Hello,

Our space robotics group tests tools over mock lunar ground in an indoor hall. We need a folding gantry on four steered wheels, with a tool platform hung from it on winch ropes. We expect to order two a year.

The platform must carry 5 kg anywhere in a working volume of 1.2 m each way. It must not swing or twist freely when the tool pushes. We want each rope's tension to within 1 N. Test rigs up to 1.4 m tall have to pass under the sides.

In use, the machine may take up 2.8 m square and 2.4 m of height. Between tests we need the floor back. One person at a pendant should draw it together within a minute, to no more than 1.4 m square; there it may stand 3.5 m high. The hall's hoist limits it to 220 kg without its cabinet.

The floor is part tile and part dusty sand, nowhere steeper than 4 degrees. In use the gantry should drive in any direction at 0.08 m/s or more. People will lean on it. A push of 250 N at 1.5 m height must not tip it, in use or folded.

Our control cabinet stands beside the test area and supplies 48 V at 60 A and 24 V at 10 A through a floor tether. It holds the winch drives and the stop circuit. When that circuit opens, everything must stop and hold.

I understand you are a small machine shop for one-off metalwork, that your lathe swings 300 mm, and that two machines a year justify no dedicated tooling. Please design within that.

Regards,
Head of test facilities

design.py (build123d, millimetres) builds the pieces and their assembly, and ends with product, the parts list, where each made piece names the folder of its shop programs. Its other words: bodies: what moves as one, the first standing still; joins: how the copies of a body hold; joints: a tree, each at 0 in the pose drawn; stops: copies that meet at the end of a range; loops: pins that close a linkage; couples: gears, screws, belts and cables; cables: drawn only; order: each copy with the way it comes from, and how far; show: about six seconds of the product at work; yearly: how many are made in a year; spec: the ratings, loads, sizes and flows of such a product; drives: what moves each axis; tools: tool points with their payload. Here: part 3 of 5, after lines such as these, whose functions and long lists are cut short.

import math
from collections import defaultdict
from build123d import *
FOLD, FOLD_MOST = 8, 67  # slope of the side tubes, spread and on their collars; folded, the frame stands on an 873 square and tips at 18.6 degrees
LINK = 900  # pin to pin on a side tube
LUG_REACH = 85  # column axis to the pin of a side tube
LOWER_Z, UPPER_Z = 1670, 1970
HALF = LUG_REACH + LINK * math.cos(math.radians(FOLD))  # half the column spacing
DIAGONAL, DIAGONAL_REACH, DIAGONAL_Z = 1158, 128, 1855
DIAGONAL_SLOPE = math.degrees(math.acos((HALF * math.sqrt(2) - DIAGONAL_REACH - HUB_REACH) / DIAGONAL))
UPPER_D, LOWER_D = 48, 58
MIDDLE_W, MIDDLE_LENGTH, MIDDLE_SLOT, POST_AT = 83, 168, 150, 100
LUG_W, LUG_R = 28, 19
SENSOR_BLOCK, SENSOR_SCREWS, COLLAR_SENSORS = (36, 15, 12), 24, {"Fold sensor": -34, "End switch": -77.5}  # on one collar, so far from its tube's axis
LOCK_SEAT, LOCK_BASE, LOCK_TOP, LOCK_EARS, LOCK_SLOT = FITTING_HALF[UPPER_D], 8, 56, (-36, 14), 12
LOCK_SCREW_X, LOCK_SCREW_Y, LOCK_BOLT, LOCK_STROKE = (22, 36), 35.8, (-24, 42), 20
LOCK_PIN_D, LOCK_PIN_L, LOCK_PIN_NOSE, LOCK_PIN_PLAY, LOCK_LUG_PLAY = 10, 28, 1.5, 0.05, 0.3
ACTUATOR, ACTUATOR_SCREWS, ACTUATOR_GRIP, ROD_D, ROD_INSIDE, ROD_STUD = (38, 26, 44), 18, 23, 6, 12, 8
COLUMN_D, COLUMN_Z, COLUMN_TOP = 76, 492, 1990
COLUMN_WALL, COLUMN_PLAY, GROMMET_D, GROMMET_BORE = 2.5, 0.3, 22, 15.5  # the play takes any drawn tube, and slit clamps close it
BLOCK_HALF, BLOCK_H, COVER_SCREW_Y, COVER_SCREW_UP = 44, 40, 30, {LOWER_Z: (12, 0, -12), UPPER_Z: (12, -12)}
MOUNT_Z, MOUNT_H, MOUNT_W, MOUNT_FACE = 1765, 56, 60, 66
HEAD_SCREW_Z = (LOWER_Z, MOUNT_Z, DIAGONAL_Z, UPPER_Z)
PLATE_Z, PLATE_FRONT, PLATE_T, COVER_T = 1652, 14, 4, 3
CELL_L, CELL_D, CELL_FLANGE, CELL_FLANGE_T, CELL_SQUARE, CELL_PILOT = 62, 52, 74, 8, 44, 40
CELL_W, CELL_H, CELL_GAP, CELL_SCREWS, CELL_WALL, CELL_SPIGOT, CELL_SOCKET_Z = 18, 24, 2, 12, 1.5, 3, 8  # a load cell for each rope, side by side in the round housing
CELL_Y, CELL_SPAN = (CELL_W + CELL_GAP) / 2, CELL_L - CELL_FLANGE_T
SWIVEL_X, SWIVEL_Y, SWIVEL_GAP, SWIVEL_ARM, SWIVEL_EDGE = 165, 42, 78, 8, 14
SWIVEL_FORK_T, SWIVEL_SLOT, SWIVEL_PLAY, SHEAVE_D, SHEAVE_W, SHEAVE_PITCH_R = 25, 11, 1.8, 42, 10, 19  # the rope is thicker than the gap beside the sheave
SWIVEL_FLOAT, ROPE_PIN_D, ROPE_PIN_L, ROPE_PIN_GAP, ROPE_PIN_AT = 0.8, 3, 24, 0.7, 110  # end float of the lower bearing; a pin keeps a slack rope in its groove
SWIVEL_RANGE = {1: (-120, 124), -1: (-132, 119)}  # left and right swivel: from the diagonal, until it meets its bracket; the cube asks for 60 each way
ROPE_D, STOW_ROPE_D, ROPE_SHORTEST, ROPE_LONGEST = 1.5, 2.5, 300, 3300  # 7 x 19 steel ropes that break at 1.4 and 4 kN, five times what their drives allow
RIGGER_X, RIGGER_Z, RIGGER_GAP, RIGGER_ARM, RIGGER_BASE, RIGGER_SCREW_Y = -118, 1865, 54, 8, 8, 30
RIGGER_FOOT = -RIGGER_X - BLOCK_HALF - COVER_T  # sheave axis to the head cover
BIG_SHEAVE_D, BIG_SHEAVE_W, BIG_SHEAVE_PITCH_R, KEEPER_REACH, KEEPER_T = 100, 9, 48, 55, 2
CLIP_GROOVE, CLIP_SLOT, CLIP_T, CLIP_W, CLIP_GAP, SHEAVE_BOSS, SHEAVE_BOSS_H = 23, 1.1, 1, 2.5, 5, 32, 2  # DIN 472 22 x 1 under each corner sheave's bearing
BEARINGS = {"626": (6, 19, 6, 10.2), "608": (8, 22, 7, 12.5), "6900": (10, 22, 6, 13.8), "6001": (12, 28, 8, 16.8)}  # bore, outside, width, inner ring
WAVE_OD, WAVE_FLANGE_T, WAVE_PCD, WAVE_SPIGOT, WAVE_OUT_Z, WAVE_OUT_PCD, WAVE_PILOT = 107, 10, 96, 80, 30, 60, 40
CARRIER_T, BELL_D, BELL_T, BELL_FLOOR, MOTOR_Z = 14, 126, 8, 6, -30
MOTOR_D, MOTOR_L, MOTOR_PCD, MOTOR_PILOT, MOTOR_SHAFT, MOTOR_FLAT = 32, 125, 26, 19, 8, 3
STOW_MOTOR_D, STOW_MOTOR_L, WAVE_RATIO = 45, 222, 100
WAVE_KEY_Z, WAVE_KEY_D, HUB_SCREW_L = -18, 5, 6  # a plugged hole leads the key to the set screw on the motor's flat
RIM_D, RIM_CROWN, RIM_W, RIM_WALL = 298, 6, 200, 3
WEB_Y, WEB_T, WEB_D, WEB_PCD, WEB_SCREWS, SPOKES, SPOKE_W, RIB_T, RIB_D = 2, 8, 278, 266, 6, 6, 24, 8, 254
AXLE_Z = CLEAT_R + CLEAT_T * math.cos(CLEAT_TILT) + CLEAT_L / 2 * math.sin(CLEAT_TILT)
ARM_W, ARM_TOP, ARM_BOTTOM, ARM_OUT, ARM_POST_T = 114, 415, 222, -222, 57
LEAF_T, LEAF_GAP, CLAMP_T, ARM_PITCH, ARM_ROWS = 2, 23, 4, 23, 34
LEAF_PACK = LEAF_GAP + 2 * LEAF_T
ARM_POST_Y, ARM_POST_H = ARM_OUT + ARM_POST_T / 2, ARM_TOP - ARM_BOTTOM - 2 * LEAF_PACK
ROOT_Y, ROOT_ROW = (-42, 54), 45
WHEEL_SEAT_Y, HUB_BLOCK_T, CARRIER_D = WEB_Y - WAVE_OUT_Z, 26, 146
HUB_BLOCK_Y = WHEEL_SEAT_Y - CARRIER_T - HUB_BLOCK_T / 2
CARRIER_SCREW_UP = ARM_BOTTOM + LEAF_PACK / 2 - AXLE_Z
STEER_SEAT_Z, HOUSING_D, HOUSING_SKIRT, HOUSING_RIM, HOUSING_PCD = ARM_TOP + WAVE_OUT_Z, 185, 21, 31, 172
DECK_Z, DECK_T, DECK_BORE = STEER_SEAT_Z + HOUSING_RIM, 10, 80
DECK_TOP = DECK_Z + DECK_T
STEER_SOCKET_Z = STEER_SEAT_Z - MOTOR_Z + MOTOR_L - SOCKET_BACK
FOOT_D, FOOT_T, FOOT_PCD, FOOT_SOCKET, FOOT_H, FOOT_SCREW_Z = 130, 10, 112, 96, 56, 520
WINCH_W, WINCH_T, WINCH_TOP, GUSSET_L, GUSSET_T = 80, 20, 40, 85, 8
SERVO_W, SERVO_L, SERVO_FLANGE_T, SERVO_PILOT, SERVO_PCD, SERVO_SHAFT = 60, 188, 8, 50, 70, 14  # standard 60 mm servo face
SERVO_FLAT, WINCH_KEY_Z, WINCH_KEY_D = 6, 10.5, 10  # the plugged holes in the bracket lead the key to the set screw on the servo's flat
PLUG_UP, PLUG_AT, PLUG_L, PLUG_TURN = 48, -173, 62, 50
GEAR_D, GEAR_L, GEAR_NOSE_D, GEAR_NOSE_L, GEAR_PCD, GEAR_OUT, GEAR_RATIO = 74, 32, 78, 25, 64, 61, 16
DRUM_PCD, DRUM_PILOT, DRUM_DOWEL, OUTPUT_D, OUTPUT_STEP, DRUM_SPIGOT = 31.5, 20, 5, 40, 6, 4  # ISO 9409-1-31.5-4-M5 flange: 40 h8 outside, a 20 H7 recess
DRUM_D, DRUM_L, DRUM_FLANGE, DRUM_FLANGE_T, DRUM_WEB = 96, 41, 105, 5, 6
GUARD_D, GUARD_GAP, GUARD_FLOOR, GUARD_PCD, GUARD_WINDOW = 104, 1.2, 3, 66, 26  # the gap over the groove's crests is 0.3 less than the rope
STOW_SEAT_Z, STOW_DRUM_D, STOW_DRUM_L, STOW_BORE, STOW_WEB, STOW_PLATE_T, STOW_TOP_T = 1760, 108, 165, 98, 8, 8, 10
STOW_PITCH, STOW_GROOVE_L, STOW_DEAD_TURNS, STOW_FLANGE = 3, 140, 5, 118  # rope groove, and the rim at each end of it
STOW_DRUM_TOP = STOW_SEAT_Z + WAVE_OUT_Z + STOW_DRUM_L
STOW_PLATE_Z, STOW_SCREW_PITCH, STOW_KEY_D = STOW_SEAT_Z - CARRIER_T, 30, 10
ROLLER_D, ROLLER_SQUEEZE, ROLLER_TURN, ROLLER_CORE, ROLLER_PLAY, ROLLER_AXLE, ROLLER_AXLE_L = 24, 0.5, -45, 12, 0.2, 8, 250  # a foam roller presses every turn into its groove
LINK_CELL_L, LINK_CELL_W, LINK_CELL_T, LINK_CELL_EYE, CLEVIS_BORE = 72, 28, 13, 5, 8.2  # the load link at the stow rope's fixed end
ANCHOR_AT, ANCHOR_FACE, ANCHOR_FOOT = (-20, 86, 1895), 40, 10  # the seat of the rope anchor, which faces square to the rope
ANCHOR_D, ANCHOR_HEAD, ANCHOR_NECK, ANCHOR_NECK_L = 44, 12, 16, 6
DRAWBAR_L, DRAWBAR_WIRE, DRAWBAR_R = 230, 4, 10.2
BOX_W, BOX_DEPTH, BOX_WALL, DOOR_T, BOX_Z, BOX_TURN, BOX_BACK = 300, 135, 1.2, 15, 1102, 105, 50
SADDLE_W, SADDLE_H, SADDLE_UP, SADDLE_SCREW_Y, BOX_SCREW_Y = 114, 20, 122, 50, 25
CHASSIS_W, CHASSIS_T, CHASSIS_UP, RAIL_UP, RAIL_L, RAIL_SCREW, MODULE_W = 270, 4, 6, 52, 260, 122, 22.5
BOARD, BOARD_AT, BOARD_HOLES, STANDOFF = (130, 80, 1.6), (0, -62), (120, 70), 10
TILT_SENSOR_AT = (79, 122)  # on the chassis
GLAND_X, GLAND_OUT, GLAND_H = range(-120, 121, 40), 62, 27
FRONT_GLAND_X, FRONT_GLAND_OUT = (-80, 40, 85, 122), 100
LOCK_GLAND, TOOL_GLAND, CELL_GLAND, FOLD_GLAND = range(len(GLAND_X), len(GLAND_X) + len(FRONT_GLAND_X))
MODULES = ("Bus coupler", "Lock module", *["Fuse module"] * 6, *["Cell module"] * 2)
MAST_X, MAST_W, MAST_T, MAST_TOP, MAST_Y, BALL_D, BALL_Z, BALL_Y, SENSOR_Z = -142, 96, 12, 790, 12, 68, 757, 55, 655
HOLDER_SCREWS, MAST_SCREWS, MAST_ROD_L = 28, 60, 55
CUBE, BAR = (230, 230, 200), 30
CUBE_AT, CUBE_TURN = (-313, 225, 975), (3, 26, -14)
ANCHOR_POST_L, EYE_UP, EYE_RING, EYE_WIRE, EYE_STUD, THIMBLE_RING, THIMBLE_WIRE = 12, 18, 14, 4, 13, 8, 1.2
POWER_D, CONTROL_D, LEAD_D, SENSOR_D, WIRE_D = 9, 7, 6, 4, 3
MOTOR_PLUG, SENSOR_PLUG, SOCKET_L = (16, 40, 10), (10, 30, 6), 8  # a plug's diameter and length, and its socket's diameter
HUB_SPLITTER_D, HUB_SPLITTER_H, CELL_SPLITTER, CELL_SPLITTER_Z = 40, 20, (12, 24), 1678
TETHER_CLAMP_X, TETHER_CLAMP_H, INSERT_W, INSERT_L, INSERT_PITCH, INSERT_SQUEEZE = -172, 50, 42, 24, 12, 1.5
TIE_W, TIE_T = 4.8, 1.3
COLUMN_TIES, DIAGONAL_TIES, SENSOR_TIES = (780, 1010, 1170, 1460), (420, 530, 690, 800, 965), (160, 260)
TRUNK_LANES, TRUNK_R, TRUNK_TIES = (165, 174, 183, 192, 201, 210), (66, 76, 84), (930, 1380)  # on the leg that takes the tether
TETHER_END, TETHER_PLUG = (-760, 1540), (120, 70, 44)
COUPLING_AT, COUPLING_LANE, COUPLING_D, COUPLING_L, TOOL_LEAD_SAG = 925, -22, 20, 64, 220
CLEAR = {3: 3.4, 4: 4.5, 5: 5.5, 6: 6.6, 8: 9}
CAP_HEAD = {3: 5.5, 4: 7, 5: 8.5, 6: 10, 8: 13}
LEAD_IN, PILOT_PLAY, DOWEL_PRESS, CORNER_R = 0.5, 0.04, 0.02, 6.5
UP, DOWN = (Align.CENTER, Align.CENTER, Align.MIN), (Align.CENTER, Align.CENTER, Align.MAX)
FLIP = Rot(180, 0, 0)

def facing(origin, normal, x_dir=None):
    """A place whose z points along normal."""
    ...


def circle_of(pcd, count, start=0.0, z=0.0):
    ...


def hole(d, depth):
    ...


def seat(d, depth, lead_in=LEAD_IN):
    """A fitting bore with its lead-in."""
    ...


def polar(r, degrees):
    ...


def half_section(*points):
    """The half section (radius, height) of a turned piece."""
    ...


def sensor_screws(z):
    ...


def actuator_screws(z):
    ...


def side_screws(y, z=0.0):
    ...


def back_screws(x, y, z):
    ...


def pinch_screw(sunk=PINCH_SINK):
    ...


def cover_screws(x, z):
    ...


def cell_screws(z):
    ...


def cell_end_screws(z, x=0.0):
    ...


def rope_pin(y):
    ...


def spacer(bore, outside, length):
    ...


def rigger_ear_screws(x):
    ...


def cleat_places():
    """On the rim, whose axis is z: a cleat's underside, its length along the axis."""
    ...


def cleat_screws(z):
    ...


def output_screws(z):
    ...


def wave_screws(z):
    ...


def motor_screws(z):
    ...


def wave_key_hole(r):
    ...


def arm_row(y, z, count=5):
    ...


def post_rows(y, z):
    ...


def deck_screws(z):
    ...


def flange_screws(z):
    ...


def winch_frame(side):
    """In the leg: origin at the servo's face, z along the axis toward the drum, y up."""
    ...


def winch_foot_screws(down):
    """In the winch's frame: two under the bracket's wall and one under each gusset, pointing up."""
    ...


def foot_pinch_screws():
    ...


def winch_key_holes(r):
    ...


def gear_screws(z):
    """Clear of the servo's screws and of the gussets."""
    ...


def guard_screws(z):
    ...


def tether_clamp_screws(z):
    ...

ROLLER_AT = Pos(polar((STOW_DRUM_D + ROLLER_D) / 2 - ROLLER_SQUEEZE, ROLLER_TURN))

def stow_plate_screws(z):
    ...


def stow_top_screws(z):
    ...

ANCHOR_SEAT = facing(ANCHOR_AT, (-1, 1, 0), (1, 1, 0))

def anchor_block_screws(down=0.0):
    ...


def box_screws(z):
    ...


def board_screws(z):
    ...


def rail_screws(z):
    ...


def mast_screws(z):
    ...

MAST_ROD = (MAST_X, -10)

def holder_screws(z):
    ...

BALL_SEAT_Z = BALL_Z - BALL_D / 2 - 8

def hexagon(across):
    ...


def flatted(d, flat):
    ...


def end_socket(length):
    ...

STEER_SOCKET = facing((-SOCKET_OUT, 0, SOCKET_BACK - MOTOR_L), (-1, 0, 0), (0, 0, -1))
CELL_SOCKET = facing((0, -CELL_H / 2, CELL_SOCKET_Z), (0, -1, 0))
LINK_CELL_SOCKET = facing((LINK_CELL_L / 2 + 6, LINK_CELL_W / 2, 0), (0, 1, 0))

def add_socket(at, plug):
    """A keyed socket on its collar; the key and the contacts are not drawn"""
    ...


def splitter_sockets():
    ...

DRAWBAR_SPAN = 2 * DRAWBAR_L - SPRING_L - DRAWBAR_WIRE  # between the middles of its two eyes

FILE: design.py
def make_servo_plug():
    with BuildPart() as plug:
        revolve(half_section((6, 0), (10, 0), (10, 14), (8.5, 16), (8.5, PLUG_L - 14), (9.5, PLUG_L - 13), (9.5, PLUG_L - 4), (7, PLUG_L), (0, PLUG_L), (0, 10.5), (6, 10.5)), Axis.Z)
    return plug.part


def make_gear_housing():
    """Ring gear of the planetary reducer; z = 0 lies on the winch bracket."""
    pilot = (SERVO_PILOT - PILOT_PLAY) / 2
    with BuildPart() as housing:
        revolve(half_section((15.1, -4), (pilot - LEAD_IN, -4), (pilot, LEAD_IN - 4), (pilot, 0), (GEAR_D / 2, 0), (GEAR_D / 2, GEAR_L), (25.1, GEAR_L), (25.1, 14), (15.1, 14)), Axis.Z)
        with Locations(*[FLIP * at for at in gear_screws(0)]):
            hole(5, 13)
    return housing.part


def make_gear_nose():
    """Holds the reducer's sealed output bearing; its outside is the centring diameter."""
    with BuildPart() as part:
        with Locations((0, 0, GEAR_L)):
            Cylinder((GEAR_NOSE_D - PILOT_PLAY) / 2, GEAR_NOSE_L, align=UP)
        chamfer(part.edges().filter_by(GeomType.CIRCLE), 1)
        Hole(25.05)
        with Locations(*guard_screws(GEAR_L + GEAR_NOSE_L)):
            hole(3, 9)
    return part.part


GEAR_HUB_SCREW = Pos(0, 0, -WINCH_T) * winch_key_holes(15)[0]


def make_gear_input():
    end = WINCH_KEY_Z - WINCH_T - 4
    with BuildPart() as sun:
        revolve(half_section((0, end), (15, end), (15, 14), (6, 14), (6, 28), (0, 28)), Axis.Z)
        extrude(Pos(0, 0, 11) * flatted(SERVO_SHAFT, SERVO_FLAT), amount=end - 11, mode=Mode.SUBTRACT)
        with Locations(GEAR_HUB_SCREW):
            hole(4, 15)
    return sun.part


def make_gear_output():
    step = GEAR_OUT - OUTPUT_STEP
    with BuildPart() as carrier:
        revolve(half_section((6.1, 14.3), (25, 14.3), (25, step), (OUTPUT_D / 2, step), (OUTPUT_D / 2, GEAR_OUT), (0, GEAR_OUT), (0, 28.3), (6.1, 28.3)), Axis.Z)
        with Locations((0, 0, GEAR_OUT)):
            seat(DRUM_PILOT, OUTPUT_STEP)
        with Locations(*circle_of(DRUM_PCD, 4, 45, GEAR_OUT)):
            hole(5, 12)
        with Locations((DRUM_PCD / 2, 0, GEAR_OUT)):
            hole(DRUM_DOWEL, DRUM_DOWEL)
    return carrier.part


def cell_threads():
    return [*cell_end_screws(CELL_SPAN), *[FLIP * at for at in cell_end_screws(0)]]


def make_load_cell():
    """A parallel beam along z, which reads the force along y wherever it acts"""
    with BuildPart() as cell:
        Box(CELL_W, CELL_H, CELL_SPAN, align=UP)
        add_socket(CELL_SOCKET, SENSOR_PLUG)
        with BuildSketch(Plane.YZ):
            with Locations((0, CELL_SPAN / 2)):
                SlotOverall(CELL_SPAN / 2, CELL_H - 7, rotation=90)
        extrude(amount=CELL_W, both=True, mode=Mode.SUBTRACT)
        with Locations(*cell_threads()):
            hole(5, 11)
    return cell.part


def make_clevis_bush():
    """Fills the spring's eye, and keeps the clevis' cheeks apart under their screw"""
    return spacer(CLEVIS_BORE, ANCHOR_NECK, LINK_CELL_EYE - 0.1)


def make_load_link():
    """Along x, from its eye on the rope anchor to the clevis that takes the spring's eye"""
    with BuildPart() as link:
        with BuildSketch():
            with Locations((LINK_CELL_L / 2, 0)):
                SlotCenterToCenter(LINK_CELL_L, LINK_CELL_W)
            Circle(ANCHOR_NECK / 2 + 0.05, mode=Mode.SUBTRACT)
            with Locations((LINK_CELL_L, 0)):
                Circle(CLEVIS_BORE / 2, mode=Mode.SUBTRACT)
        extrude(amount=LINK_CELL_T / 2, both=True)
        with Locations(*[turn * Pos(0, 0, LINK_CELL_EYE / 2) for turn in (Rot(), FLIP)]):
            Box(ANCHOR_D + 6, ANCHOR_D, LINK_CELL_T, align=UP, mode=Mode.SUBTRACT)
        with Locations((LINK_CELL_L, 0, 0)):
            Box(LINK_CELL_W + 2, LINK_CELL_W, LINK_CELL_EYE, mode=Mode.SUBTRACT)
        add_socket(LINK_CELL_SOCKET, SENSOR_PLUG)
    return link.part


def make_sensor_block():
    """The case of an inclinometer or a proximity switch; the switch senses toward -y"""
    with BuildPart() as case:
        with BuildSketch():
            RectangleRounded(*SENSOR_BLOCK[:2], 2)
        extrude(amount=SENSOR_BLOCK[2])
        add_socket(Pos(0, 0, SENSOR_BLOCK[2]), SENSOR_PLUG)
        with Locations(*sensor_screws(SENSOR_BLOCK[2])):
            hole(CLEAR[4], SENSOR_BLOCK[2])
    return case.part


def make_lock_actuator():
    """A gearmotor beside a lead screw; z = 0 is its face, and the rod points to -z."""
    w, h, length = ACTUATOR
    with BuildPart() as case:
        with BuildSketch():
            with Locations(((h - w) / 2, 0)):
                RectangleRounded(w, h, 3)
        extrude(amount=length)
        Cylinder((LOCK_PIN_D - PILOT_PLAY) / 2, 1.5, align=DOWN)
        with Locations((0, 0, ROD_INSIDE + LOCK_STROKE)):
            hole(ROD_D + 0.1, length)
        with Locations(*actuator_screws(length)):
            hole(CLEAR[3], length)
            hole(CAP_HEAD[3] + 0.5, length - ACTUATOR_GRIP)
        add_socket(Pos(0, 0, length), SENSOR_PLUG)
    return case.part


ROD_END = Pos(0, 0, LOCK_PIN_L + LOCK_EARS[0] - LOCK_EARS[1])


def make_actuator_rod():
    with BuildPart() as rod:
        with Locations(ROD_END):
            Cylinder(ROD_D / 2, ROD_INSIDE - ROD_END.position.Z, align=UP)
            Cylinder(2, ROD_STUD, align=DOWN)
    return rod.part


def make_circlip():
    """DIN 472, as it sits in its groove; it is drawn of one width"""
    r = CLIP_GROOVE / 2
    with BuildPart() as clip:
        with BuildSketch():
            Circle(r)
            Circle(r - CLIP_W, mode=Mode.SUBTRACT)
            with PolarLocations(r - CLIP_W, 2, -122, 128):
                Circle(2)
                Circle(1, mode=Mode.SUBTRACT)
            Rectangle(CLIP_GAP, 2 * r, align=(Align.CENTER, Align.MAX), mode=Mode.SUBTRACT)
        extrude(amount=CLIP_T)
    return clip.part


def make_column_plug():
    """Its soft ribs are larger than the tube's bore"""
    bore = COLUMN_D / 2 - COLUMN_WALL
    with BuildPart() as plug:
        revolve(half_section((0, 2), (COLUMN_D / 2, 2), (COLUMN_D / 2, 0), (bore - 1.2, 0), (bore - 1.2, -12), (bore - 5, -12), (bore - 5, 0), (0, 0)), Axis.Z)
        for z in (-4, -8, -12):
            revolve(half_section((bore - 2, z), (bore + 0.8, z), (bore + 0.8, z + 2), (bore - 2, z + 2)), Axis.Z)
    return plug.part


def make_grommet():
    with BuildPart() as grommet:
        Cylinder(GROMMET_D / 2 + 2, 2, align=UP)
        Cylinder(GROMMET_D / 2, COLUMN_WALL + 3, align=DOWN)
        Hole(GROMMET_BORE / 2)
    return grommet.part


def door_screws(z):
    return [Pos(i * (BOX_W / 2 - 7), j * (BOX_W / 2 - 7), z) for i in (1, -1) for j in (1, -1)]


def gland_places():
    return [facing((x, -BOX_W / 2, out), (0, -1, 0), (1, 0, 0)) for row, out in ((GLAND_X, GLAND_OUT), (FRONT_GLAND_X, FRONT_GLAND_OUT)) for x in row]


FOUR_WAYS = [(x, y) for x in (-2.6, 2.6) for y in (-2.6, 2.6)]


def make_box():
    """z = 0 is its back; the four screws that pass through it are bedded in sealant"""
    with BuildPart() as box:
        with BuildSketch():
            RectangleRounded(BOX_W, BOX_W, 4)
        extrude(amount=BOX_DEPTH)
        offset(amount=-BOX_WALL, openings=box.faces().sort_by(Axis.Z)[-1])
        with Locations(*door_screws(BOX_DEPTH)):
            Box(12, 12, 14, align=DOWN)
            hole(4, 14)
        with Locations(*box_screws(CHASSIS_UP)):
            Cylinder(8, CHASSIS_UP - 0.5, align=DOWN)
            hole(CLEAR[5], CHASSIS_UP)
        with Locations(*gland_places()):
            hole(20.2, BOX_WALL)
    return box.part

def make_box_door():
    with BuildPart() as door:
        with BuildSketch():
            RectangleRounded(BOX_W, BOX_W, 4)
        extrude(amount=DOOR_T)
        chamfer(door.edges().group_by(Axis.Z)[-1], 1)
        Box(BOX_W - 2 * BOX_WALL - 2, BOX_W - 2 * BOX_WALL - 2, DOOR_T - BOX_WALL, align=UP, mode=Mode.SUBTRACT)
        with Locations(*door_screws(0)):
            Box(12, 12, DOOR_T - 1, align=UP)
        with Locations(*door_screws(DOOR_T)):
            hole(CLEAR[4], DOOR_T)
            hole(7.6, DOOR_T - 4)
        with Locations((28 - BOX_W / 2, 0, DOOR_T)):
            Box(26, 56, 6, align=UP)
            with Locations((0, 0, 6)):
                hole(16, 5)
                Box(4, 10, 5, align=DOWN)
    return door.part


def make_gland(cable=POWER_D, ways=((0, 0),)):
    """M20 x 1.5; its thread points to -z. Body, seals and dome nut are drawn as one"""
    with BuildPart() as gland:
        extrude(hexagon(25), amount=17)
        Cylinder(12, GLAND_H, align=UP)
        chamfer(gland.edges().sort_by(Axis.Z)[-1], 4)
        Cylinder(10, 8, align=DOWN)
        with Locations(*ways):
            Hole(cable / 2 + 0.25)
    return gland.part


def make_rail():
    """35 mm top hat rail, EN 60715."""
    with BuildPart() as rail:
        with BuildSketch(Plane.YZ):
            Polygon((-13.5, 0), (13.5, 0), (13.5, 6.5), (17.5, 6.5), (17.5, 7.5), (12.5, 7.5), (12.5, 1), (-12.5, 1), (-12.5, 7.5), (-17.5, 7.5), (-17.5, 6.5), (-13.5, 6.5), align=None)
        extrude(amount=RAIL_L / 2, both=True)
        with Locations((RAIL_SCREW, 0, 1), (-RAIL_SCREW, 0, 1)):
            hole(CLEAR[4], 1)
    return rail.part


def make_rail_module():
    """A case that clips over the rail's lips, with terminals on its upper and lower edges."""
    with BuildPart() as module:
        with BuildSketch(Plane.YZ):
            Polygon((-50, 4), (-16.9, 4), (-16.9, 6.5), (-17.5, 6.5), (-17.5, 7.5), (17.5, 7.5), (17.5, 6.5), (16.9, 6.5), (16.9, 4), (50, 4), (50, 75), (34, 75), (34, 95), (-34, 95), (-34, 75), (-50, 75), align=None)
        extrude(amount=MODULE_W / 2 - 0.25, both=True)
    return module.part


def make_standoff(m, across, length, stud):
    """Tapped above, with a stud below z = 0."""
    with BuildPart() as standoff:
        extrude(hexagon(across), amount=length)
        if stud:
            Cylinder(m / 2, stud, align=DOWN)
        with Locations((0, 0, length)):
            hole(m, min(length - 3, 2 * m + 1))
    return standoff.part


def make_target_ball():
    with BuildPart() as ball:
        with Locations((0, 0, BALL_Z - BALL_SEAT_Z)):
            Sphere(BALL_D / 2)
        Cylinder(9, 12, align=UP)
        with Locations(FLIP):
            hole(6, 12)
    return ball.part


def make_eye_bolt():
    with BuildPart() as eye:
        with Locations(facing((0, 0, EYE_UP), (0, 1, 0))):
            Torus(EYE_RING, EYE_WIRE)
        revolve(half_section((0, -EYE_STUD), (3, -EYE_STUD), (3, 0), (10, 0), (10, 2.7), (2.2, 6), (0, 6)), Axis.Z)
    return eye.part


def make_thimble():
    with BuildPart() as ring:
        Torus(THIMBLE_RING, THIMBLE_WIRE)
    return ring.part


def make_cube_foot():
    with BuildPart() as foot:
        Cone(10, 7.75, 10, align=UP)
        fillet(foot.edges().sort_by(Axis.Z)[-1], 3)
    return foot.part


def cable_tie(d, lanes, cable):
    """A strap round a tube and the cables that lie on it at these angles."""
    reach = d / 2 + cable + 0.6
    first, last = lanes[0] - 8, lanes[-1] + 8
    spread = math.degrees(math.acos(d / 2 / reach))

    def loop(out):
        on = lambda r, a: ((r + out) * math.cos(math.radians(a)), (r + out) * math.sin(math.radians(a)))
        with BuildSketch() as outline:
            with BuildLine():
                ThreePointArc(on(reach, first), on(reach, (first + last) / 2), on(reach, last))
                Line(on(reach, last), on(d / 2, last + spread))
                ThreePointArc(on(d / 2, last + spread), on(d / 2, (first + last) / 2 + 180), on(d / 2, first - spread))
                Line(on(d / 2, first - spread), on(reach, first))
            make_face()
        return outline.sketch

    with BuildPart() as tie:
        extrude(loop(TIE_T), amount=TIE_W / 2, both=True)
        with Locations(Rot(0, 0, last + spread + 12) * Pos(d / 2 + 2.5, 0, 0)):
            Box(5, 7, TIE_W + 2)
        extrude(loop(0), amount=TIE_W, both=True, mode=Mode.SUBTRACT)
    return tie.part


def make_post_tie():
    """Round the arm post and the wheel motor's lead on its outer face."""
    def loop(out):
        x, y = ARM_W / 2 + out, ARM_POST_T / 2 + out
        with BuildSketch() as outline:
            Polygon((-x, -y), (-5, -y - CONTROL_D - 1), (5, -y - CONTROL_D - 1), (x, -y), (x, y), (-x, y), align=None)
        return outline.sketch

    with BuildPart() as tie:
        extrude(loop(TIE_T), amount=TIE_W / 2, both=True)
        extrude(loop(0), amount=TIE_W, both=True, mode=Mode.SUBTRACT)
    return tie.part


def make_coupling_tie():
    """Round the diagonal and the lead's coupling."""
    middle, spread = polar((UPPER_D + COUPLING_D) / 2, COUPLING_LANE), math.degrees(math.acos((UPPER_D - COUPLING_D) / (UPPER_D + COUPLING_D)))

    def loop(out):
        near = [middle + polar(COUPLING_D / 2 + out, COUPLING_LANE + turn) for turn in (-spread, 0, spread)]
        far = [polar(UPPER_D / 2 + out, COUPLING_LANE + turn) for turn in (spread, 180, -spread)]
        with BuildSketch() as outline:
            with BuildLine():
                ThreePointArc(*near)
                Line(near[2], far[0])
                ThreePointArc(*far)
                Line(far[2], near[0])
            make_face()
        return outline.sketch

    with BuildPart() as tie:
        extrude(loop(TIE_T), amount=TIE_W / 2, both=True)
        extrude(loop(0), amount=TIE_W, both=True, mode=Mode.SUBTRACT)
    return tie.part


def make_tether_plug():
    """The hood of the tether's connector, which lies on the floor."""
    with BuildPart() as hood:
        Box(*TETHER_PLUG, align=UP)
        chamfer(hood.edges(), 4)
    return hood.part


# ======== Putting it together. Each copy is placed by the step that fits it.
PLACES, BODIES, JOINS, CABLES = defaultdict(list), defaultdict(list, {"leg 3": []}), [], []
JOINTS, LOOPS, COUPLES, DRIVES, FRAME_PINS, STOPS = [], [], [], [], [], []
LEGS = [Rot(0, 0, 90 * k) * Pos(-HALF, -HALF, 0) * Rot(0, 0, 45) for k in range(4)]  # front left, front right, rear right, rear left
TETHER_LEG, TARGET_LEG, LEAD_LEG = 2, 1, 3
CUBE_PLACE = Pos(*CUBE_AT) * Rot(*CUBE_TURN)
ALONG_Y = facing((0, 0, 0), (0, 1, 0), (-1, 0, 0))  # z along y, y up


def point(frame, p=(0, 0, 0)):
    return (frame * Pos(*p)).position


def way(frame, v=(0, 0, 1)):
    return (point(frame, v) - frame.position).normalized()


def listed(v):
    return [round(c, 9) for c in v]


def copy(piece, place, body):
    PLACES[piece].append(place)
    BODIES[body].append(f"{piece}-{len(PLACES[piece])}")
    return BODIES[body][-1]


class Bench:
    """A list of steps: the final assembly, or a group that is built aside."""

    def __init__(self, name, body=None):
        self.name, self.body, self.steps = name, body, []

    def step(self, names, frame, side=(0, 0, 1), travel=60, then=None):
        """then: a second move on the way out, for what is brought in from the side."""
        move = {"path": [listed(way(frame, side) * travel), listed(then)]} if then else {"from": listed(way(frame, side)), "travel": travel}
        self.steps.append({"put": names, **move})
        return names

    def put(self, piece, place, side=(0, 0, 1), travel=60, body=None, then=None):
        """One copy, which comes from that side of its own coordinates."""
        return self.step([copy(piece, place, body or self.body)], place, side, travel, then)[0]

    def screws(self, piece, frame, places, body=None, then=None):
        """Screws, nuts or pins, each along its own z; those that are parallel share a step."""
        parallel = defaultdict(list)
        for at in places:
            parallel[tuple(round(c, 3) + 0.0 for c in way(frame * at))].append(frame * at)
        travel = (int(piece.rpartition("x")[2]) if piece[-1].isdigit() and "x" in piece else 20) + (10 if then else 4)
        return [name for row in parallel.values() for name in self.step([copy(piece, at, body or self.body) for at in row], row[0], travel=travel, then=then)]

    def fit(self, group, frame, side=(0, 0, 1), travel=60, then=None):
        ORDER.steps.append({"group": group.name, "steps": group.steps})
        self.step(["@" + group.name], frame, side, travel, then)

    def push(self, piece, place, into, travel=15, body=None, side=(0, 0, 1)):
        """A copy that is pressed or plugged in. Plugs are then locked by their rings"""
        name = self.put(piece, place, side, travel, body)
        JOINS.append([name, into, "press"])
        return name

    def tie(self, piece, place, on, body=None):
        name = copy(piece, place, body or self.body)
        self.steps.append({"put": [name], "in_place": "tied"})
        JOINS.append([name, on, "tie"])


ORDER = Bench("gantry")


def hinge(name, on, moves, frame, axis=(0, 0, 1), **more):
    JOINTS.append({"name": name, "type": "hinge", "on": on, "moves": moves, "at": listed(frame.position), "axis": listed(way(frame, axis)), **more})


def ball_bearing(bench, size, place, outer_body, inner_body, seat_in=None, travel=20):
    """seat_in: the piece that the outer ring is pressed into, unless it floats."""
    rings = [copy(f"Bearing {size} outer ring", place, outer_body), copy(f"Bearing {size} inner ring", place, inner_body)]
    bench.step(rings, place, travel=travel)
    if seat_in:
        JOINS.append([rings[0], seat_in, "press"])
    return rings[1]


def wave_drive(bench, joint, frame, fixed, moving, motor, housing=None, **joint_range):
    """Strain wave unit on one side of a carrier, motor and bell on the other; housing: the carrier, if it surrounds the bell."""
    rotor = joint + " rotor"
    unit = bench.step([copy("Wave housing", frame, fixed), copy("Wave output", frame, moving), copy("Wave generator", frame, rotor)], frame, travel=40)
    aside, face = Bench(joint + " motor", fixed), frame * Pos(0, 0, MOTOR_Z)
    bell = aside.put("Motor bell", frame)
    by = aside.step([copy(motor, face, fixed), copy(motor + " shaft", face, rotor)], face, (0, 0, -1), 45)
    aside.screws("Screw M3x10", frame, motor_screws(MOTOR_Z + BELL_FLOOR))
    bench.fit(aside, frame, (0, 0, -1), 40)
    bench.screws("Screw M5x30", frame, [at * FLIP for at in wave_screws(-CARRIER_T - BELL_T)], fixed)
    mouth = (HOUSING_D if housing else BELL_D) / 2
    bench.put("Set screw M4x6", frame * wave_key_hole(MOTOR_FLAT + HUB_SCREW_L), travel=mouth, body=rotor)
    bench.push("Hole plug 5", frame * wave_key_hole(mouth), housing or bell, 8, fixed)
    hinge(joint, fixed, moving, frame * Pos(0, 0, 20), **joint_range)
    hinge(rotor, fixed, rotor, frame)
    COUPLES.append({"follows": rotor, "drive": joint, "ratio": -WAVE_RATIO, "between": [unit[2], unit[1]], "unit": True})
    return by


def build_wheel(k):
    axle, wheel = LEGS[k] * Pos(0, 0, AXLE_Z) * ALONG_Y, Bench(f"wheel {k + 1}", f"wheel {k + 1}")
    wheel.put("Rim", axle)
    for at in cleat_places():
        wheel.put("Cleat", axle * at, travel=15)
        wheel.screws("Screw M4x8", axle * at * FLIP, cleat_screws(RIM_WALL + 0.03), then=way(axle) * math.copysign(RIM_W / 2, at.position.Z))
    wheel.put("Web", axle * Pos(0, 0, WEB_Y), travel=110)
    wheel.screws("Screw M5x16", axle, circle_of(WEB_PCD, WEB_SCREWS, z=WEB_Y + WEB_T))
    return wheel, axle


def build_arm(k):
    """From the post outward, without the wheel's drive and the wheel."""
    leg, body, n = LEGS[k], f"arm {k + 1}", k + 1
    arm, middle = Bench(body, body), (ARM_TOP + ARM_BOTTOM) / 2
    post = arm.put("Arm post", leg * Pos(0, ARM_POST_Y, middle))
    for leaf_name, z, side in (("Long leaf", ARM_TOP - LEAF_PACK, 1), ("Short leaf", ARM_BOTTOM, -1)):
        first, second = (z, z + LEAF_GAP + LEAF_T)[::side]
        arm.put(leaf_name, leg * Pos(0, 0, first), (0, 0, side))
        arm.put("Leaf spacer", leg * Pos(0, ARM_POST_Y, z + LEAF_T), (0, 0, side))
        if side > 0:
            arm.put("Root block", leg * Pos(0, 0, z + LEAF_T))
        else:
            arm.put("Hub block", leg * Pos(0, HUB_BLOCK_Y, z + LEAF_PACK / 2), (0, 0, -1))
        arm.put(leaf_name, leg * Pos(0, 0, second), (0, 0, side))
        end = leg * Pos(0, ARM_POST_Y, middle) * Rot(0, 90 - side * 90, 0) * Pos(0, 0, ARM_TOP - middle)
        arm.put("Clamp plate", end)
        arm.screws("Screw M6x40", end, post_rows(0, CLAMP_T))
    arm.screws("Screw M6x12", leg, [at * FLIP for at in arm_row(ROOT_ROW, ARM_TOP - LEAF_PACK) + arm_row(HUB_BLOCK_Y, ARM_BOTTOM)] + arm_row(HUB_BLOCK_Y, ARM_BOTTOM + LEAF_PACK))
    arm.tie("Post tie", leg * Pos(0, ARM_POST_Y, middle - 15), post)
    return arm


def fit_wheel(bench, k):
    body, frame = f"arm {k + 1}", LEGS[k] * Pos(0, WHEEL_SEAT_Y, AXLE_Z) * ALONG_Y
    drive = Bench(f"wheel drive {k + 1}", body)
    drive.put("Hub carrier", frame)
    by = wave_drive(drive, f"wheel {k + 1}", frame, body, f"wheel {k + 1}", "Wheel motor")
    DRIVES.append({"joint": f"wheel {k + 1}", "by": by, "rated": 32, "peak": 65, "speed": 36, "brake": True})
    bench.fit(drive, frame, travel=260)
    bench.screws("Screw M6x25", frame, arm_row(CARRIER_SCREW_UP, 0, 4), body)
    bench.push("Wheel plug", frame * Pos(0, 0, MOTOR_Z) * end_socket(MOTOR_L), by[0], 50, body)
    wheel, axle = build_wheel(k)
    bench.fit(wheel, axle, travel=200)
    bench.screws("Screw M8x20", axle, output_screws(WEB_Y + WEB_T), wheel.body)


def plug_frame(side):
    return winch_frame(side) * Pos(0, PLUG_UP, PLUG_AT) * Rot(0, -side * PLUG_TURN, 0) * Pos(0, 0, 12)


def build_winch(k, side):
    name, leg = f"winch {k + 1}{'ab'[side < 0]}", f"leg {k + 1}"
    frame, winch = LEGS[k] * winch_frame(side), Bench(name, leg)
    front, rotor, drum = frame * Pos(0, 0, WINCH_T), name + " rotor", name + " drum"
    bracket = winch.put("Winch bracket", frame)
    gear = winch.step([copy("Gear housing", front, leg), copy("Gear nose", front, leg), copy("Gear input", front, rotor), copy("Gear output", front, drum)], front, travel=30)
    winch.screws("Screw M5x25", frame * FLIP, gear_screws(-6))
    servo = winch.step([copy("Servo", frame, leg), copy("Servo shaft", frame, rotor), copy("Servo socket", LEGS[k] * plug_frame(side), leg)], frame, (0, 0, -1), 40)
    winch.screws("Screw M5x20", frame * FLIP, circle_of(SERVO_PCD, 4, 45, SERVO_FLANGE_T))
    winch.put("Set screw M4x6", frame * winch_key_holes(SERVO_FLAT + HUB_SCREW_L)[0], travel=WINCH_W / 2, body=rotor)
    for at in winch_key_holes(WINCH_W / 2):
        winch.push("Hole plug 10", frame * at, bracket)
    guard, face = front * Pos(0, 0, GEAR_L + GEAR_NOSE_L), front * Pos(0, 0, GEAR_OUT)
    winch.put("Drum guard", guard, travel=20)
    winch.screws("Sunk screw M3x10", guard, guard_screws(GUARD_FLOOR))
    winch.push("Dowel", face * Pos(DRUM_PCD / 2, 0, -DRUM_DOWEL), gear[3], DRUM_L + 5, drum)
    winch.put("Right hand drum" if side > 0 else "Left hand drum", face, travel=DRUM_L + 5, body=drum)
    winch.screws("Screw M5x16", face, circle_of(DRUM_PCD, 4, 45, DRUM_WEB), drum)
    winch.push("Servo plug", LEGS[k] * plug_frame(side), servo[2])
    paid_out = free_length(k, side, CUBE_PLACE)
    hinge(name, leg, drum, front * Pos(0, 0, GEAR_L), (0, 0, -side), range=[round((rope - paid_out) / DRUM_FEED) for rope in (ROPE_SHORTEST, ROPE_LONGEST)])
    hinge(rotor, leg, rotor, frame, (0, 0, -side))
    COUPLES.append({"follows": rotor, "drive": name, "ratio": GEAR_RATIO, "between": [gear[2], gear[3]], "unit": True})
    # 0.64 N m x 16 x 0.94 are 200 N in the rope, where the loaded cube asks 41. The drive limits the peak to 270 N, and the motor stalls at 600 N.
    DRIVES.append({"joint": name, "by": servo[:2], "rated": 9.6, "peak": 13, "speed": 288, "brake": True})
    return winch, frame


# Each head's left rope runs to the upper corner on its left, and its right rope to the lower corner on its right.
# Ropes that cross on a face so pass 50 mm apart or more, and the eight hold the level cube in all six ways throughout its travel.
DRUM_FEED = math.pi * DRUM_D / 360  # mm of rope a degree
CORNER_SIGNS = ((-1, -1), (1, -1), (1, 1), (-1, 1))


def anchor(k, side):
    """In the cube: the face of the corner that takes this rope."""
    sx, sy = CORNER_SIGNS[(k - side) % 4]
    corner = Vector(sx * (CUBE[0] - BAR), sy * (CUBE[1] - BAR), side * (CUBE[2] - BAR)) / 2
    out = Vector(0, 0, 1) if side > 0 else polar(1, 90 * (k - 1))
    return facing(corner + out * BAR / 2, out)


def eye_centre(k, side, cube):
    return point(cube * anchor(k, side), (0, 0, ANCHOR_POST_L + EYE_UP))


def swivel_frame(k, side, cube=CUBE_PLACE):
    """Its x points at the rope's eye."""
    axis = point(LEGS[k], (SWIVEL_X, side * SWIVEL_Y, MOUNT_Z))
    toward = eye_centre(k, side, cube) - axis
    return facing(axis, (0, 0, 1), (toward.X, toward.Y, 0))


def rope_exit(k, side, cube=CUBE_PLACE):
    """Where the rope leaves its sheave, and the way it runs from there."""
    frame = swivel_frame(k, side, cube)
    reach = eye_centre(k, side, cube) - point(frame, (SHEAVE_PITCH_R, 0, 0))
    dip = math.asin(-reach.Z / reach.length) + math.asin(SHEAVE_PITCH_R / reach.length)
    return point(frame, (SHEAVE_PITCH_R * (1 + math.sin(dip)), 0, SHEAVE_PITCH_R * math.cos(dip))), way(frame, (math.cos(dip), 0, -math.sin(dip)))


def free_length(k, side, cube):
    return (eye_centre(k, side, cube) - rope_exit(k, side, cube)[0]).length


def cell_frame(k):
    return LEGS[k] * facing((MOUNT_FACE, 0, MOUNT_Z), (1, 0, 0), (0, 1, 0))


CELL_SPLITTER_AT = Pos(MOUNT_FACE + CELL_FLANGE_T + CELL_SOCKET_Z, 0, CELL_SPLITTER_Z)


def cell_place(k, side):
    return cell_frame(k) * Pos(side * CELL_Y, 0, CELL_FLANGE_T)


def build_swivels(bench, k):
    leg, face = f"leg {k + 1}", cell_frame(k)
    housing = Bench(f"load cells {k + 1}", leg)
    housing.put("Cell housing", face)
    cells = {}
    for side in (1, -1):
        cells[side] = housing.put("Load cell", cell_place(k, side), travel=CELL_L)
        housing.screws("Screw M5x20", face * FLIP, cell_end_screws(CELL_SPIGOT, side * CELL_Y))
    bench.fit(housing, face, travel=20)
    bench.screws("Screw M5x16", face, cell_screws(CELL_FLANGE_T))
    brackets = {}
    for side, turn in ((1, Rot()), (-1, FLIP)):
        bench.push("Sensor plug", cell_place(k, side) * CELL_SOCKET, cells[side])
        brackets[side] = bench.put("Swivel bracket", LEGS[k] * Pos(MOUNT_FACE + CELL_L, 0, MOUNT_Z) * turn, (1, 0, 0), 20)
        bench.screws("Screw M5x16", face, cell_end_screws(CELL_L + SWIVEL_ARM, side * CELL_Y))
    for side, bracket in brackets.items():
        tag, frame = f"{k + 1}{'ab'[side < 0]}", swivel_frame(k, side)
        swivel, wheel, axle = Bench("swivel " + tag, "swivel " + tag), Bench("sheave " + tag, "sheave " + tag), frame * Pos(SHEAVE_PITCH_R, 0, 0) * ALONG_Y
        fork = swivel.put("Swivel fork", frame)
        half = BEARINGS["626"][2] / 2
        ball_bearing(wheel, "626", axle * Pos(0, 0, -half), wheel.body, swivel.body, wheel.put("Exit sheave", axle))
        for turn in (Rot(), FLIP):
            wheel.put("Exit spacer", axle * turn * Pos(0, 0, half), travel=10, body=swivel.body)
        swivel.fit(wheel, frame, (1, 0, 0), 40)
        swivel.screws("Screw M6x25", axle, [Pos(0, 0, SWIVEL_FORK_T / 2)])
        swivel.push("Rope pin", frame * rope_pin(-ROPE_PIN_L / 2), fork, 30)
        bench.fit(swivel, LEGS[k], (1, 0, 0), 60)
        for turn, free in ((Rot(), 0), (FLIP, SWIVEL_FLOAT)):
            top = frame * turn * Pos(0, 0, SWIVEL_GAP / 2 + SWIVEL_ARM)
            if not free:
                bench.put("Swivel spacer", frame * Pos(0, 0, SWIVEL_GAP / 2 - SWIVEL_PLAY), travel=12, body=swivel.body)
            ball_bearing(bench, "6900", top * Pos(0, 0, -BEARINGS["6900"][2]), leg, swivel.body, bracket, 10)
            bench.put("Swivel pin", top * Pos(0, 0, free), travel=22, body=swivel.body)
        now = (LEGS[k].inverse() * frame).orientation.Z
        hinge(swivel.body, leg, swivel.body, frame, range=[round(end - now) for end in SWIVEL_RANGE[side]])
        hinge(wheel.body, swivel.body, wheel.body, axle)


def build_outrigger(bench, k):
    centre, wheel = LEGS[k] * Pos(RIGGER_X, 0, RIGGER_Z), Bench(f"corner sheave {k + 1}", f"corner sheave {k + 1}")
    half, top = BEARINGS["608"][2] / 2, RIGGER_GAP / 2
    bench.screws("Screw M6x20", centre, back_screws(RIGGER_FOOT - RIGGER_BASE, RIGGER_SCREW_Y, 0), then=way(centre, (-1, 0, 0)) * RIGGER_FOOT)
    ball_bearing(wheel, "608", centre * FLIP * Pos(0, 0, -half), wheel.body, bench.body, wheel.put("Corner sheave", centre * FLIP))
    wheel.put("Circlip", centre * FLIP * Pos(0, 0, half), travel=10)
    bench.put("Keeper strip", centre * Pos(0, 0, -top), (-1, 0, 0), 30)
    for turn in (Rot(), FLIP):
        wheel.put("Corner spacer", centre * turn * Pos(0, 0, half), travel=10, body=bench.body)
    bench.fit(wheel, centre, (-1, 0, 0), 120)
    bench.put("Keeper post", centre * Pos(-KEEPER_REACH, 0, KEEPER_T - top), (-1, 0, 0), 20)
    bench.put("Keeper strip", centre * Pos(0, 0, top - KEEPER_T), (-1, 0, 0), 80)
    bench.screws("Screw M8x80", centre, [Pos(0, 0, top + RIGGER_ARM)])
    bench.screws("Lock nut M8", centre, [FLIP * Pos(0, 0, top + RIGGER_ARM)])
    bench.screws("Screw M4x60", centre, [Pos(-KEEPER_REACH, 0, top)])
    bench.screws("Lock nut M4", centre, [FLIP * Pos(-KEEPER_REACH, 0, top)])
    hinge(wheel.body, bench.body, wheel.body, centre)


def build_stow_winch(bench):
    leg, axis = LEGS[TETHER_LEG], LEGS[TETHER_LEG] * Pos(RIGGER_X, 0, 0)
    frame, back = axis * Pos(0, 0, STOW_SEAT_Z), leg * facing((-BLOCK_HALF - COVER_T, 0, STOW_PLATE_Z), (-1, 0, 0), (0, -1, 0))
    winch = Bench("stow frame", bench.body)
    winch.put("Stow plate", back)
    carrier = winch.put("Stow carrier", frame, (-1, 0, 0), 20)
    winch.screws("Sunk screw M5x16", frame, stow_plate_screws(-CARRIER_T / 2))
    by = wave_drive(winch, "stow", frame * Rot(0, 0, 180), bench.body, "stow drum", "Stow motor")
    winch.push("Motor plug", frame * Pos(0, 0, MOTOR_Z) * end_socket(STOW_MOTOR_L), by[0])
    bench.fit(winch, back, travel=30)
    bench.screws("Screw M6x20", leg, back_screws(-BLOCK_HALF - COVER_T - STOW_PLATE_T, RIGGER_SCREW_Y, RIGGER_Z))
    bench.screws("Screw M4x20", leg, cover_screws(-BLOCK_HALF - COVER_T - STOW_PLATE_T, UPPER_Z))
    drum = bench.put("Stow drum", frame * Pos(0, 0, WAVE_OUT_Z), travel=220, body="stow drum")
    bench.screws("Screw M8x20", frame, output_screws(WAVE_OUT_Z + STOW_WEB), "stow drum")
    roller, stand = Bench("pressure roller", "pressure roller"), axis * ROLLER_AT
    bench.push("Roller axle", stand * Pos(0, 0, COLUMN_TOP + STOW_TOP_T - 2 - ROLLER_AXLE_L), carrier)
    core = roller.put("Pressure roller", stand * Pos(0, 0, STOW_SEAT_Z))
    sleeve = roller.push("Roller sleeve", stand * Pos(0, 0, STOW_DRUM_TOP - STOW_GROOVE_L - 3), core, 200)
    bench.fit(roller, stand, travel=ROLLER_AXLE_L)
    hinge(roller.body, bench.body, roller.body, stand * Pos(0, 0, RIGGER_Z))
    COUPLES.append({"follows": roller.body, "drive": "stow", "between": [sleeve, drum], "friction": True})
    lid = bench.put("Stow lid", axis * Pos(0, 0, STOW_DRUM_TOP), body="stow drum")
    seat_place = axis * Pos(0, 0, COLUMN_TOP)
    inner = ball_bearing(bench, "6001", seat_place, bench.body, "stow drum")
    bench.put("Stow top", seat_place, travel=20)
    bench.screws("Screw M4x20", seat_place, stow_top_screws(STOW_TOP_T))
    JOINS.extend([[lid, drum, "press"], [lid, inner, "press"]])
    # The motor turns the drum, and the rope folds the frame. It shortens 1 m a radian when spread and 6.6 m when folded; the couple takes the mean
    COUPLES.append({"follows": "stow", "drive": "fold", "ratio": -STOW_RATIO, "cable": True})
    # 39 N m at the drum are 700 N in the rope. Fold sensor and load link hold the fold's torque to 750 N m at every slope: 750 N when spread, 110 N when folded,
    # which would put 340 N on a collar and 24 MPa in its tube if the end switch failed. The speed is the mean
    DRIVES.append({"joint": "fold", "by": by, "rated": 700, "peak": 750, "speed": 2.3, "brake": True})


def load_link_frame():
    """At its eye on the rope anchor; x runs along the stow rope."""
    neck = LEGS[TETHER_LEG] * ANCHOR_SEAT * Pos(0, 0, ANCHOR_NECK_L / 2)
    along = point(LEGS[TETHER_LEG - 1], polar(BIG_SHEAVE_PITCH_R, 225) + (RIGGER_X, 0, RIGGER_Z)) - neck.position
    return facing(neck.position, way(neck), along - way(neck) * along.dot(way(neck)))


def spring_frame():
    """At the middle of the eye that bears on the bush in the load link's clevis."""
    return load_link_frame() * Pos(LINK_CELL_L + DRAWBAR_R - (DRAWBAR_WIRE + ANCHOR_NECK) / 2 - 0.02, 0, 0)


STOW_THIMBLE = spring_frame() * Pos(DRAWBAR_SPAN + DRAWBAR_R - DRAWBAR_WIRE / 2 - THIMBLE_WIRE + THIMBLE_RING - 0.1, 0, 0)


def build_rope_anchor(bench):
    leg, anchor = LEGS[TETHER_LEG], Bench("rope anchor", bench.body)
    anchor.put("Anchor block", leg * Pos(0, 0, ANCHOR_AT[2]))
    link = anchor.put("Load link", load_link_frame(), travel=30)
    anchor.put("Rope anchor", leg * ANCHOR_SEAT, travel=30)
    anchor.screws("Screw M8x25", leg * ANCHOR_SEAT, [Pos(0, 0, ANCHOR_NECK_L + ANCHOR_HEAD - 8)])
    eye = Bench("spring eye", bench.body)
    spring = eye.put("Drawbar spring", spring_frame())
    eye.put("Clevis bush", load_link_frame() * Pos(LINK_CELL_L, 0, -LINK_CELL_EYE / 2), travel=10)
    anchor.fit(eye, load_link_frame(), (1, 0, 0), 30)
    for piece, turn in (("Screw M8x25", Rot()), ("Lock nut M8", FLIP)):
        anchor.screws(piece, load_link_frame() * turn, [Pos(LINK_CELL_L, 0, LINK_CELL_T / 2)])
    anchor.push("Sensor plug", load_link_frame() * LINK_CELL_SOCKET, link)
    thimble = copy("Stow thimble", STOW_THIMBLE, bench.body)
    anchor.steps.append({"put": [thimble], "in_place": "opened"})
    JOINS.append([thimble, spring, "linked"])
    bench.fit(anchor, leg, (0, 1, 0), 30)
    bench.screws("Screw M6x25", leg, anchor_block_screws())


STOW_PULL = 8 * LINK * (math.cos(math.radians(FOLD)) - math.cos(math.radians(FOLD_MOST)))  # rope that the whole fold takes in
STOW_RATIO = math.degrees(STOW_PULL / (STOW_DRUM_D / 2)) / (FOLD_MOST - FOLD)  # the mean over the fold
BOX_FRAME = LEGS[TETHER_LEG] * Rot(0, 0, BOX_TURN) * facing((0, 0, BOX_Z), (1, 0, 0), (0, 1, 0))
BOX_INSIDE = BOX_FRAME * Pos(0, 0, BOX_BACK + CHASSIS_UP + CHASSIS_T)


def fit_sensor(bench, piece, place, travel=20):
    sensor = bench.put(piece, place, travel=travel)
    bench.screws("Screw M4x20", place, sensor_screws(SENSOR_BLOCK[2]))
    bench.push("Sensor plug", place * Pos(0, 0, SENSOR_BLOCK[2]), sensor)


def build_box(bench, column):
    back, box = BOX_FRAME * Pos(0, 0, BOX_BACK), Bench("box", bench.body)
    box.put("Box", back)
    saddles = [box.put("Box saddle", BOX_FRAME * Pos(0, up, 0), (0, 0, -1), 20) for up in (SADDLE_UP, -SADDLE_UP)]
    box.put("Chassis", back * Pos(0, 0, CHASSIS_UP), travel=BOX_DEPTH + 10)
    box.screws("Screw M5x16", BOX_INSIDE, box_screws(0))
    rail = box.put("Rail", BOX_INSIDE * Pos(0, RAIL_UP, 0), travel=BOX_DEPTH)
    box.screws("Button screw M4x6", BOX_INSIDE, rail_screws(1))
    for i, module in enumerate(MODULES):
        JOINS.append([box.put(module, BOX_INSIDE * Pos((i - 4.5) * MODULE_W, RAIL_UP, 0), travel=BOX_DEPTH), rail, "snap"])
    box.screws("Standoff M3x10", BOX_INSIDE, board_screws(0))
    box.put("Sensor board", BOX_INSIDE * Pos(*BOARD_AT, STANDOFF), travel=BOX_DEPTH)
    box.screws("Screw M3x6", BOX_INSIDE, board_screws(STANDOFF + BOARD[2]))
    fit_sensor(box, "Tilt sensor", BOX_INSIDE * Pos(*TILT_SENSOR_AT), BOX_DEPTH)
    box.screws("Gland", back, [at for n, at in enumerate(gland_places()) if n not in (LOCK_GLAND, CELL_GLAND, FOLD_GLAND)])
    box.screws("Three-way gland", back, [gland_places()[FOLD_GLAND]])
    box.screws("Four-way gland", back, [gland_places()[n] for n in (LOCK_GLAND, CELL_GLAND)])
    box.screws("Gland nut", back, [at * FLIP * Pos(0, 0, BOX_WALL) for at in gland_places()], then=way(back) * BOX_DEPTH)
    box.put("Box door", back * Pos(0, 0, BOX_DEPTH), travel=20)
    box.screws("Screw M4x12", back, door_screws(BOX_DEPTH + 4))
    bench.fit(box, BOX_FRAME)
    for saddle, up in zip(saddles, (SADDLE_UP, -SADDLE_UP)):
        strap = BOX_FRAME * Pos(0, up, 0) * FLIP
        JOINS.extend([[bench.put("Box strap", strap), column, "clamp"], [saddle, column, "clamp"]])
        bench.screws("Screw M6x20", strap, [Pos(side * SADDLE_SCREW_Y, 0, 11) for side in (1, -1)])


def build_mast():
    leg, mast, base = LEGS[TARGET_LEG], Bench("mast", f"leg {TARGET_LEG + 1}"), DECK_TOP + DECK_T
    mast.put("Mast foot", leg * Pos(0, 0, DECK_TOP))
    mast.put("Mast plate", leg * Pos(MAST_X, MAST_Y - MAST_T / 2, base) * ALONG_Y, (0, 1, 0), 20)
    mast.screws("Screw M6x20", leg, [at * FLIP for at in mast_screws(DECK_TOP)])
    mast.put("Mast rod", leg * Pos(*MAST_ROD, DECK_TOP - MAST_ROD_L), (0, 0, -1), 20)
    mast.screws("Screw M6x20", leg, [Pos(*MAST_ROD, base)])
    for piece, z in (("Ball holder", BALL_SEAT_Z - 10), ("Sensor holder", SENSOR_Z)):
        face = leg * Pos(MAST_X, MAST_Y + MAST_T / 2, z) * ALONG_Y
        mast.put(piece, face, travel=20)
        mast.screws("Screw M4x20", face, holder_screws(14))
        if piece == "Ball holder":
            mast.put("Target ball", leg * Pos(MAST_X, BALL_Y, BALL_SEAT_Z), travel=20)
            mast.screws("Screw M6x30", leg, [Pos(MAST_X, BALL_Y, BALL_SEAT_Z - 20) * FLIP])
    return mast


def bushes(bench, into, frame, width, body=None):
    for side in (1, -1):
        JOINS.append([bench.put("Bush", frame * facing((0, side * width / 2, 0), (0, side, 0)), travel=13, body=body), into, "press"])

def build_column(k):
    leg, bench = LEGS[k], Bench(f"column {k + 1}", f"leg {k + 1}")
    column = bench.put("Column", leg * Pos(0, 0, COLUMN_Z))
    for piece, z in zip(("Heel block", "Cell mount", "Diagonal block", "Hinge block"), HEAD_SCREW_Z):
        place = leg * Pos(0, 0, z)
        block = bench.put(piece, place, travel=COLUMN_TOP - z + 40)
        JOINS.append([block, column, "clamp"])
        for turn, reach in {"Cell mount": (), "Diagonal block": ((0, DIAGONAL_REACH),)}.get(piece, ((-45, LUG_REACH), (45, LUG_REACH))):
            bushes(bench, block, place * Rot(0, 0, turn) * Pos(reach, 0, 0), LUG_W)
    for side, y in ((1, BLOCK_HALF + PLATE_T), (-1, -BLOCK_HALF)):
        bench.put("Head side", leg * facing((0, y, PLATE_Z), (0, -1, 0), (1, 0, 0)), (0, 0, -side), 12)
    places = [at for z in HEAD_SCREW_Z for at in side_screws(BLOCK_HALF + PLATE_T, z)[k == TETHER_LEG and z >= DIAGONAL_Z:]]
    bench.screws("Button screw M6x16", leg, places)
    if k == TETHER_LEG:
        build_rope_anchor(bench)
    bench.screws("Screw M5x16", leg, [Pos(0, 0, z) * pinch_screw() for z in HEAD_SCREW_Z])
    back = leg * facing((-BLOCK_HALF, 0, PLATE_Z), (-1, 0, 0), (0, -1, 0))
    if k == TETHER_LEG:
        bench.put("Head cover", back, travel=20)
    else:
        cover, centre = Bench(f"cover {k + 1}", bench.body), leg * Pos(RIGGER_X, 0, RIGGER_Z)
        cover.put("Head cover", back)
        cover.put("Outrigger", centre, (-1, 0, 0), 20)
        cover.screws("Screw M5x20", centre, rigger_ear_screws(RIGGER_FOOT - RIGGER_BASE))
        cover.screws("Lock nut M5", centre, [at * FLIP for at in rigger_ear_screws(RIGGER_FOOT + COVER_T)])
        bench.fit(cover, back, travel=20)
    bench.screws("Screw M4x12", leg, [at for z in (LOWER_Z, UPPER_Z)[:2 - (k == TETHER_LEG)] for at in cover_screws(-BLOCK_HALF - COVER_T, z)])
    foot = leg * Pos(0, 0, DECK_TOP)
    JOINS.append([bench.put("Column foot", foot, (0, 0, -1), FOOT_H + 5), column, "clamp"])
    bench.screws("Button screw M6x16", leg, side_screws(FOOT_SOCKET / 2, FOOT_SCREW_Z))
    bench.screws("Screw M5x25", foot, foot_pinch_screws())
    bench.push("Column plug", leg * Pos(0, 0, COLUMN_TOP), column, 20)
    bench.push("Grommet", leg * facing((-COLUMN_D / 2, 0, STEER_SOCKET_Z), (-1, 0, 0)), column, 10)
    build_swivels(bench, k)
    if k == TETHER_LEG:
        build_stow_winch(bench)
        build_box(bench, column)
    else:
        build_outrigger(bench, k)
    return bench, column


def splitter_frame(k):
    return LEGS[k] * Pos(0, 0, STEER_SEAT_Z) * FLIP * Pos(0, 0, MOTOR_Z) * STEER_SOCKET


def build_tether_clamp():
    base, clamp = LEGS[TETHER_LEG] * Pos(0, 0, DECK_TOP + DECK_T), Bench("tether clamp", f"leg {TETHER_LEG + 1}")
    clamp.put("Tether plate", base * Pos(0, 0, -DECK_T))
    clamp.put("Tether insert", base * Pos(TETHER_CLAMP_X, 0, 0))
    clamp.put("Tether clamp", base)
    clamp.screws("Screw M6x60", base, tether_clamp_screws(TETHER_CLAMP_H))
    return clamp


def build_leg(k):
    leg, body, n = LEGS[k], f"leg {k + 1}", k + 1
    bench, steer = Bench(body, body), leg * Pos(0, 0, STEER_SEAT_Z) * FLIP
    housing = bench.put("Steering housing", steer)
    by = wave_drive(bench, f"steer {n}", steer, body, f"arm {n}", "Steering motor", housing, range=[-100, 100])
    DRIVES.append({"joint": f"steer {n}", "by": by, "rated": 32, "peak": 65, "speed": 15, "brake": True})
    deck = Bench(f"deck {n}", body)
    deck.put("Deck", leg * Pos(0, 0, DECK_Z))
    for side in (1, -1):
        winch, frame = build_winch(k, side)
        deck.fit(winch, leg, travel=20)
        deck.screws("Screw M5x20", frame, winch_foot_screws(DECK_T))
    bench.fit(deck, leg, travel=140)
    places = deck_screws(DECK_TOP)
    bench.screws("Screw M6x20", leg, places[2:] if k in (TARGET_LEG, TETHER_LEG) else places)
    bench.fit(build_arm(k), leg, (0, 0, -1), 40)
    bench.screws("Screw M8x40", leg, [at * FLIP for at in output_screws(ARM_TOP - LEAF_PACK)], f"arm {n}")
    fit_wheel(bench, k)
    head, column = build_column(k)
    bench.fit(head, leg, travel=140)
    flange = flange_screws(DECK_TOP + FOOT_T)
    for side, pair in ((1, flange[:2]), (-1, flange[2:])):
        bench.screws("Screw M6x20", leg, pair, then=way(leg, (0, side, 2)) * 600)
    splitter = bench.push("Leg splitter", splitter_frame(k), by[0], 24)
    for at in splitter_sockets():
        bench.push("Motor plug", splitter_frame(k) * at, splitter)
    if k in (TARGET_LEG, TETHER_LEG):
        bench.fit(build_mast() if k == TARGET_LEG else build_tether_clamp(), leg, (-1, 0, 0), 60)
        bench.screws("Screw M6x30", leg * Pos(0, 0, DECK_T), places[:2], then=Vector(0, 0, 300))
    for z in TRUNK_TIES if k == TETHER_LEG else COLUMN_TIES:
        bench.tie("Trunk tie" if k == TETHER_LEG else "Column tie", leg * Pos(0, 0, z), column)
    return bench


def link_frame(k, end, z):
    """A tube of side k, which runs from leg k (left, seen from outside) to the next: origin at its column pin, x up the tube."""
    leg = LEGS[k] * Rot(0, 0, -45) if end == "left" else LEGS[(k + 1) % 4] * Rot(0, 0, 45)
    return leg * Pos(LUG_REACH, 0, z) * Rot(0, -FOLD, 0)


def diagonal_frame(k):
    return LEGS[k] * Pos(DIAGONAL_REACH, 0, DIAGONAL_Z) * Rot(0, -DIAGONAL_SLOPE, 0)


def far_end(frame, pins=LINK):
    return frame * Pos(pins, 0, 0) * Rot(0, 0, 180)


def post_frame(k):
    """At the post's upper pin: x along the side, y up, z outward."""
    return Rot(0, 0, 90 * k) * facing((POST_AT * math.cos(math.radians(FOLD)), -HALF, UPPER_Z + (LINK - POST_AT) * math.sin(math.radians(FOLD))), (0, -1, 0), (1, 0, 0))
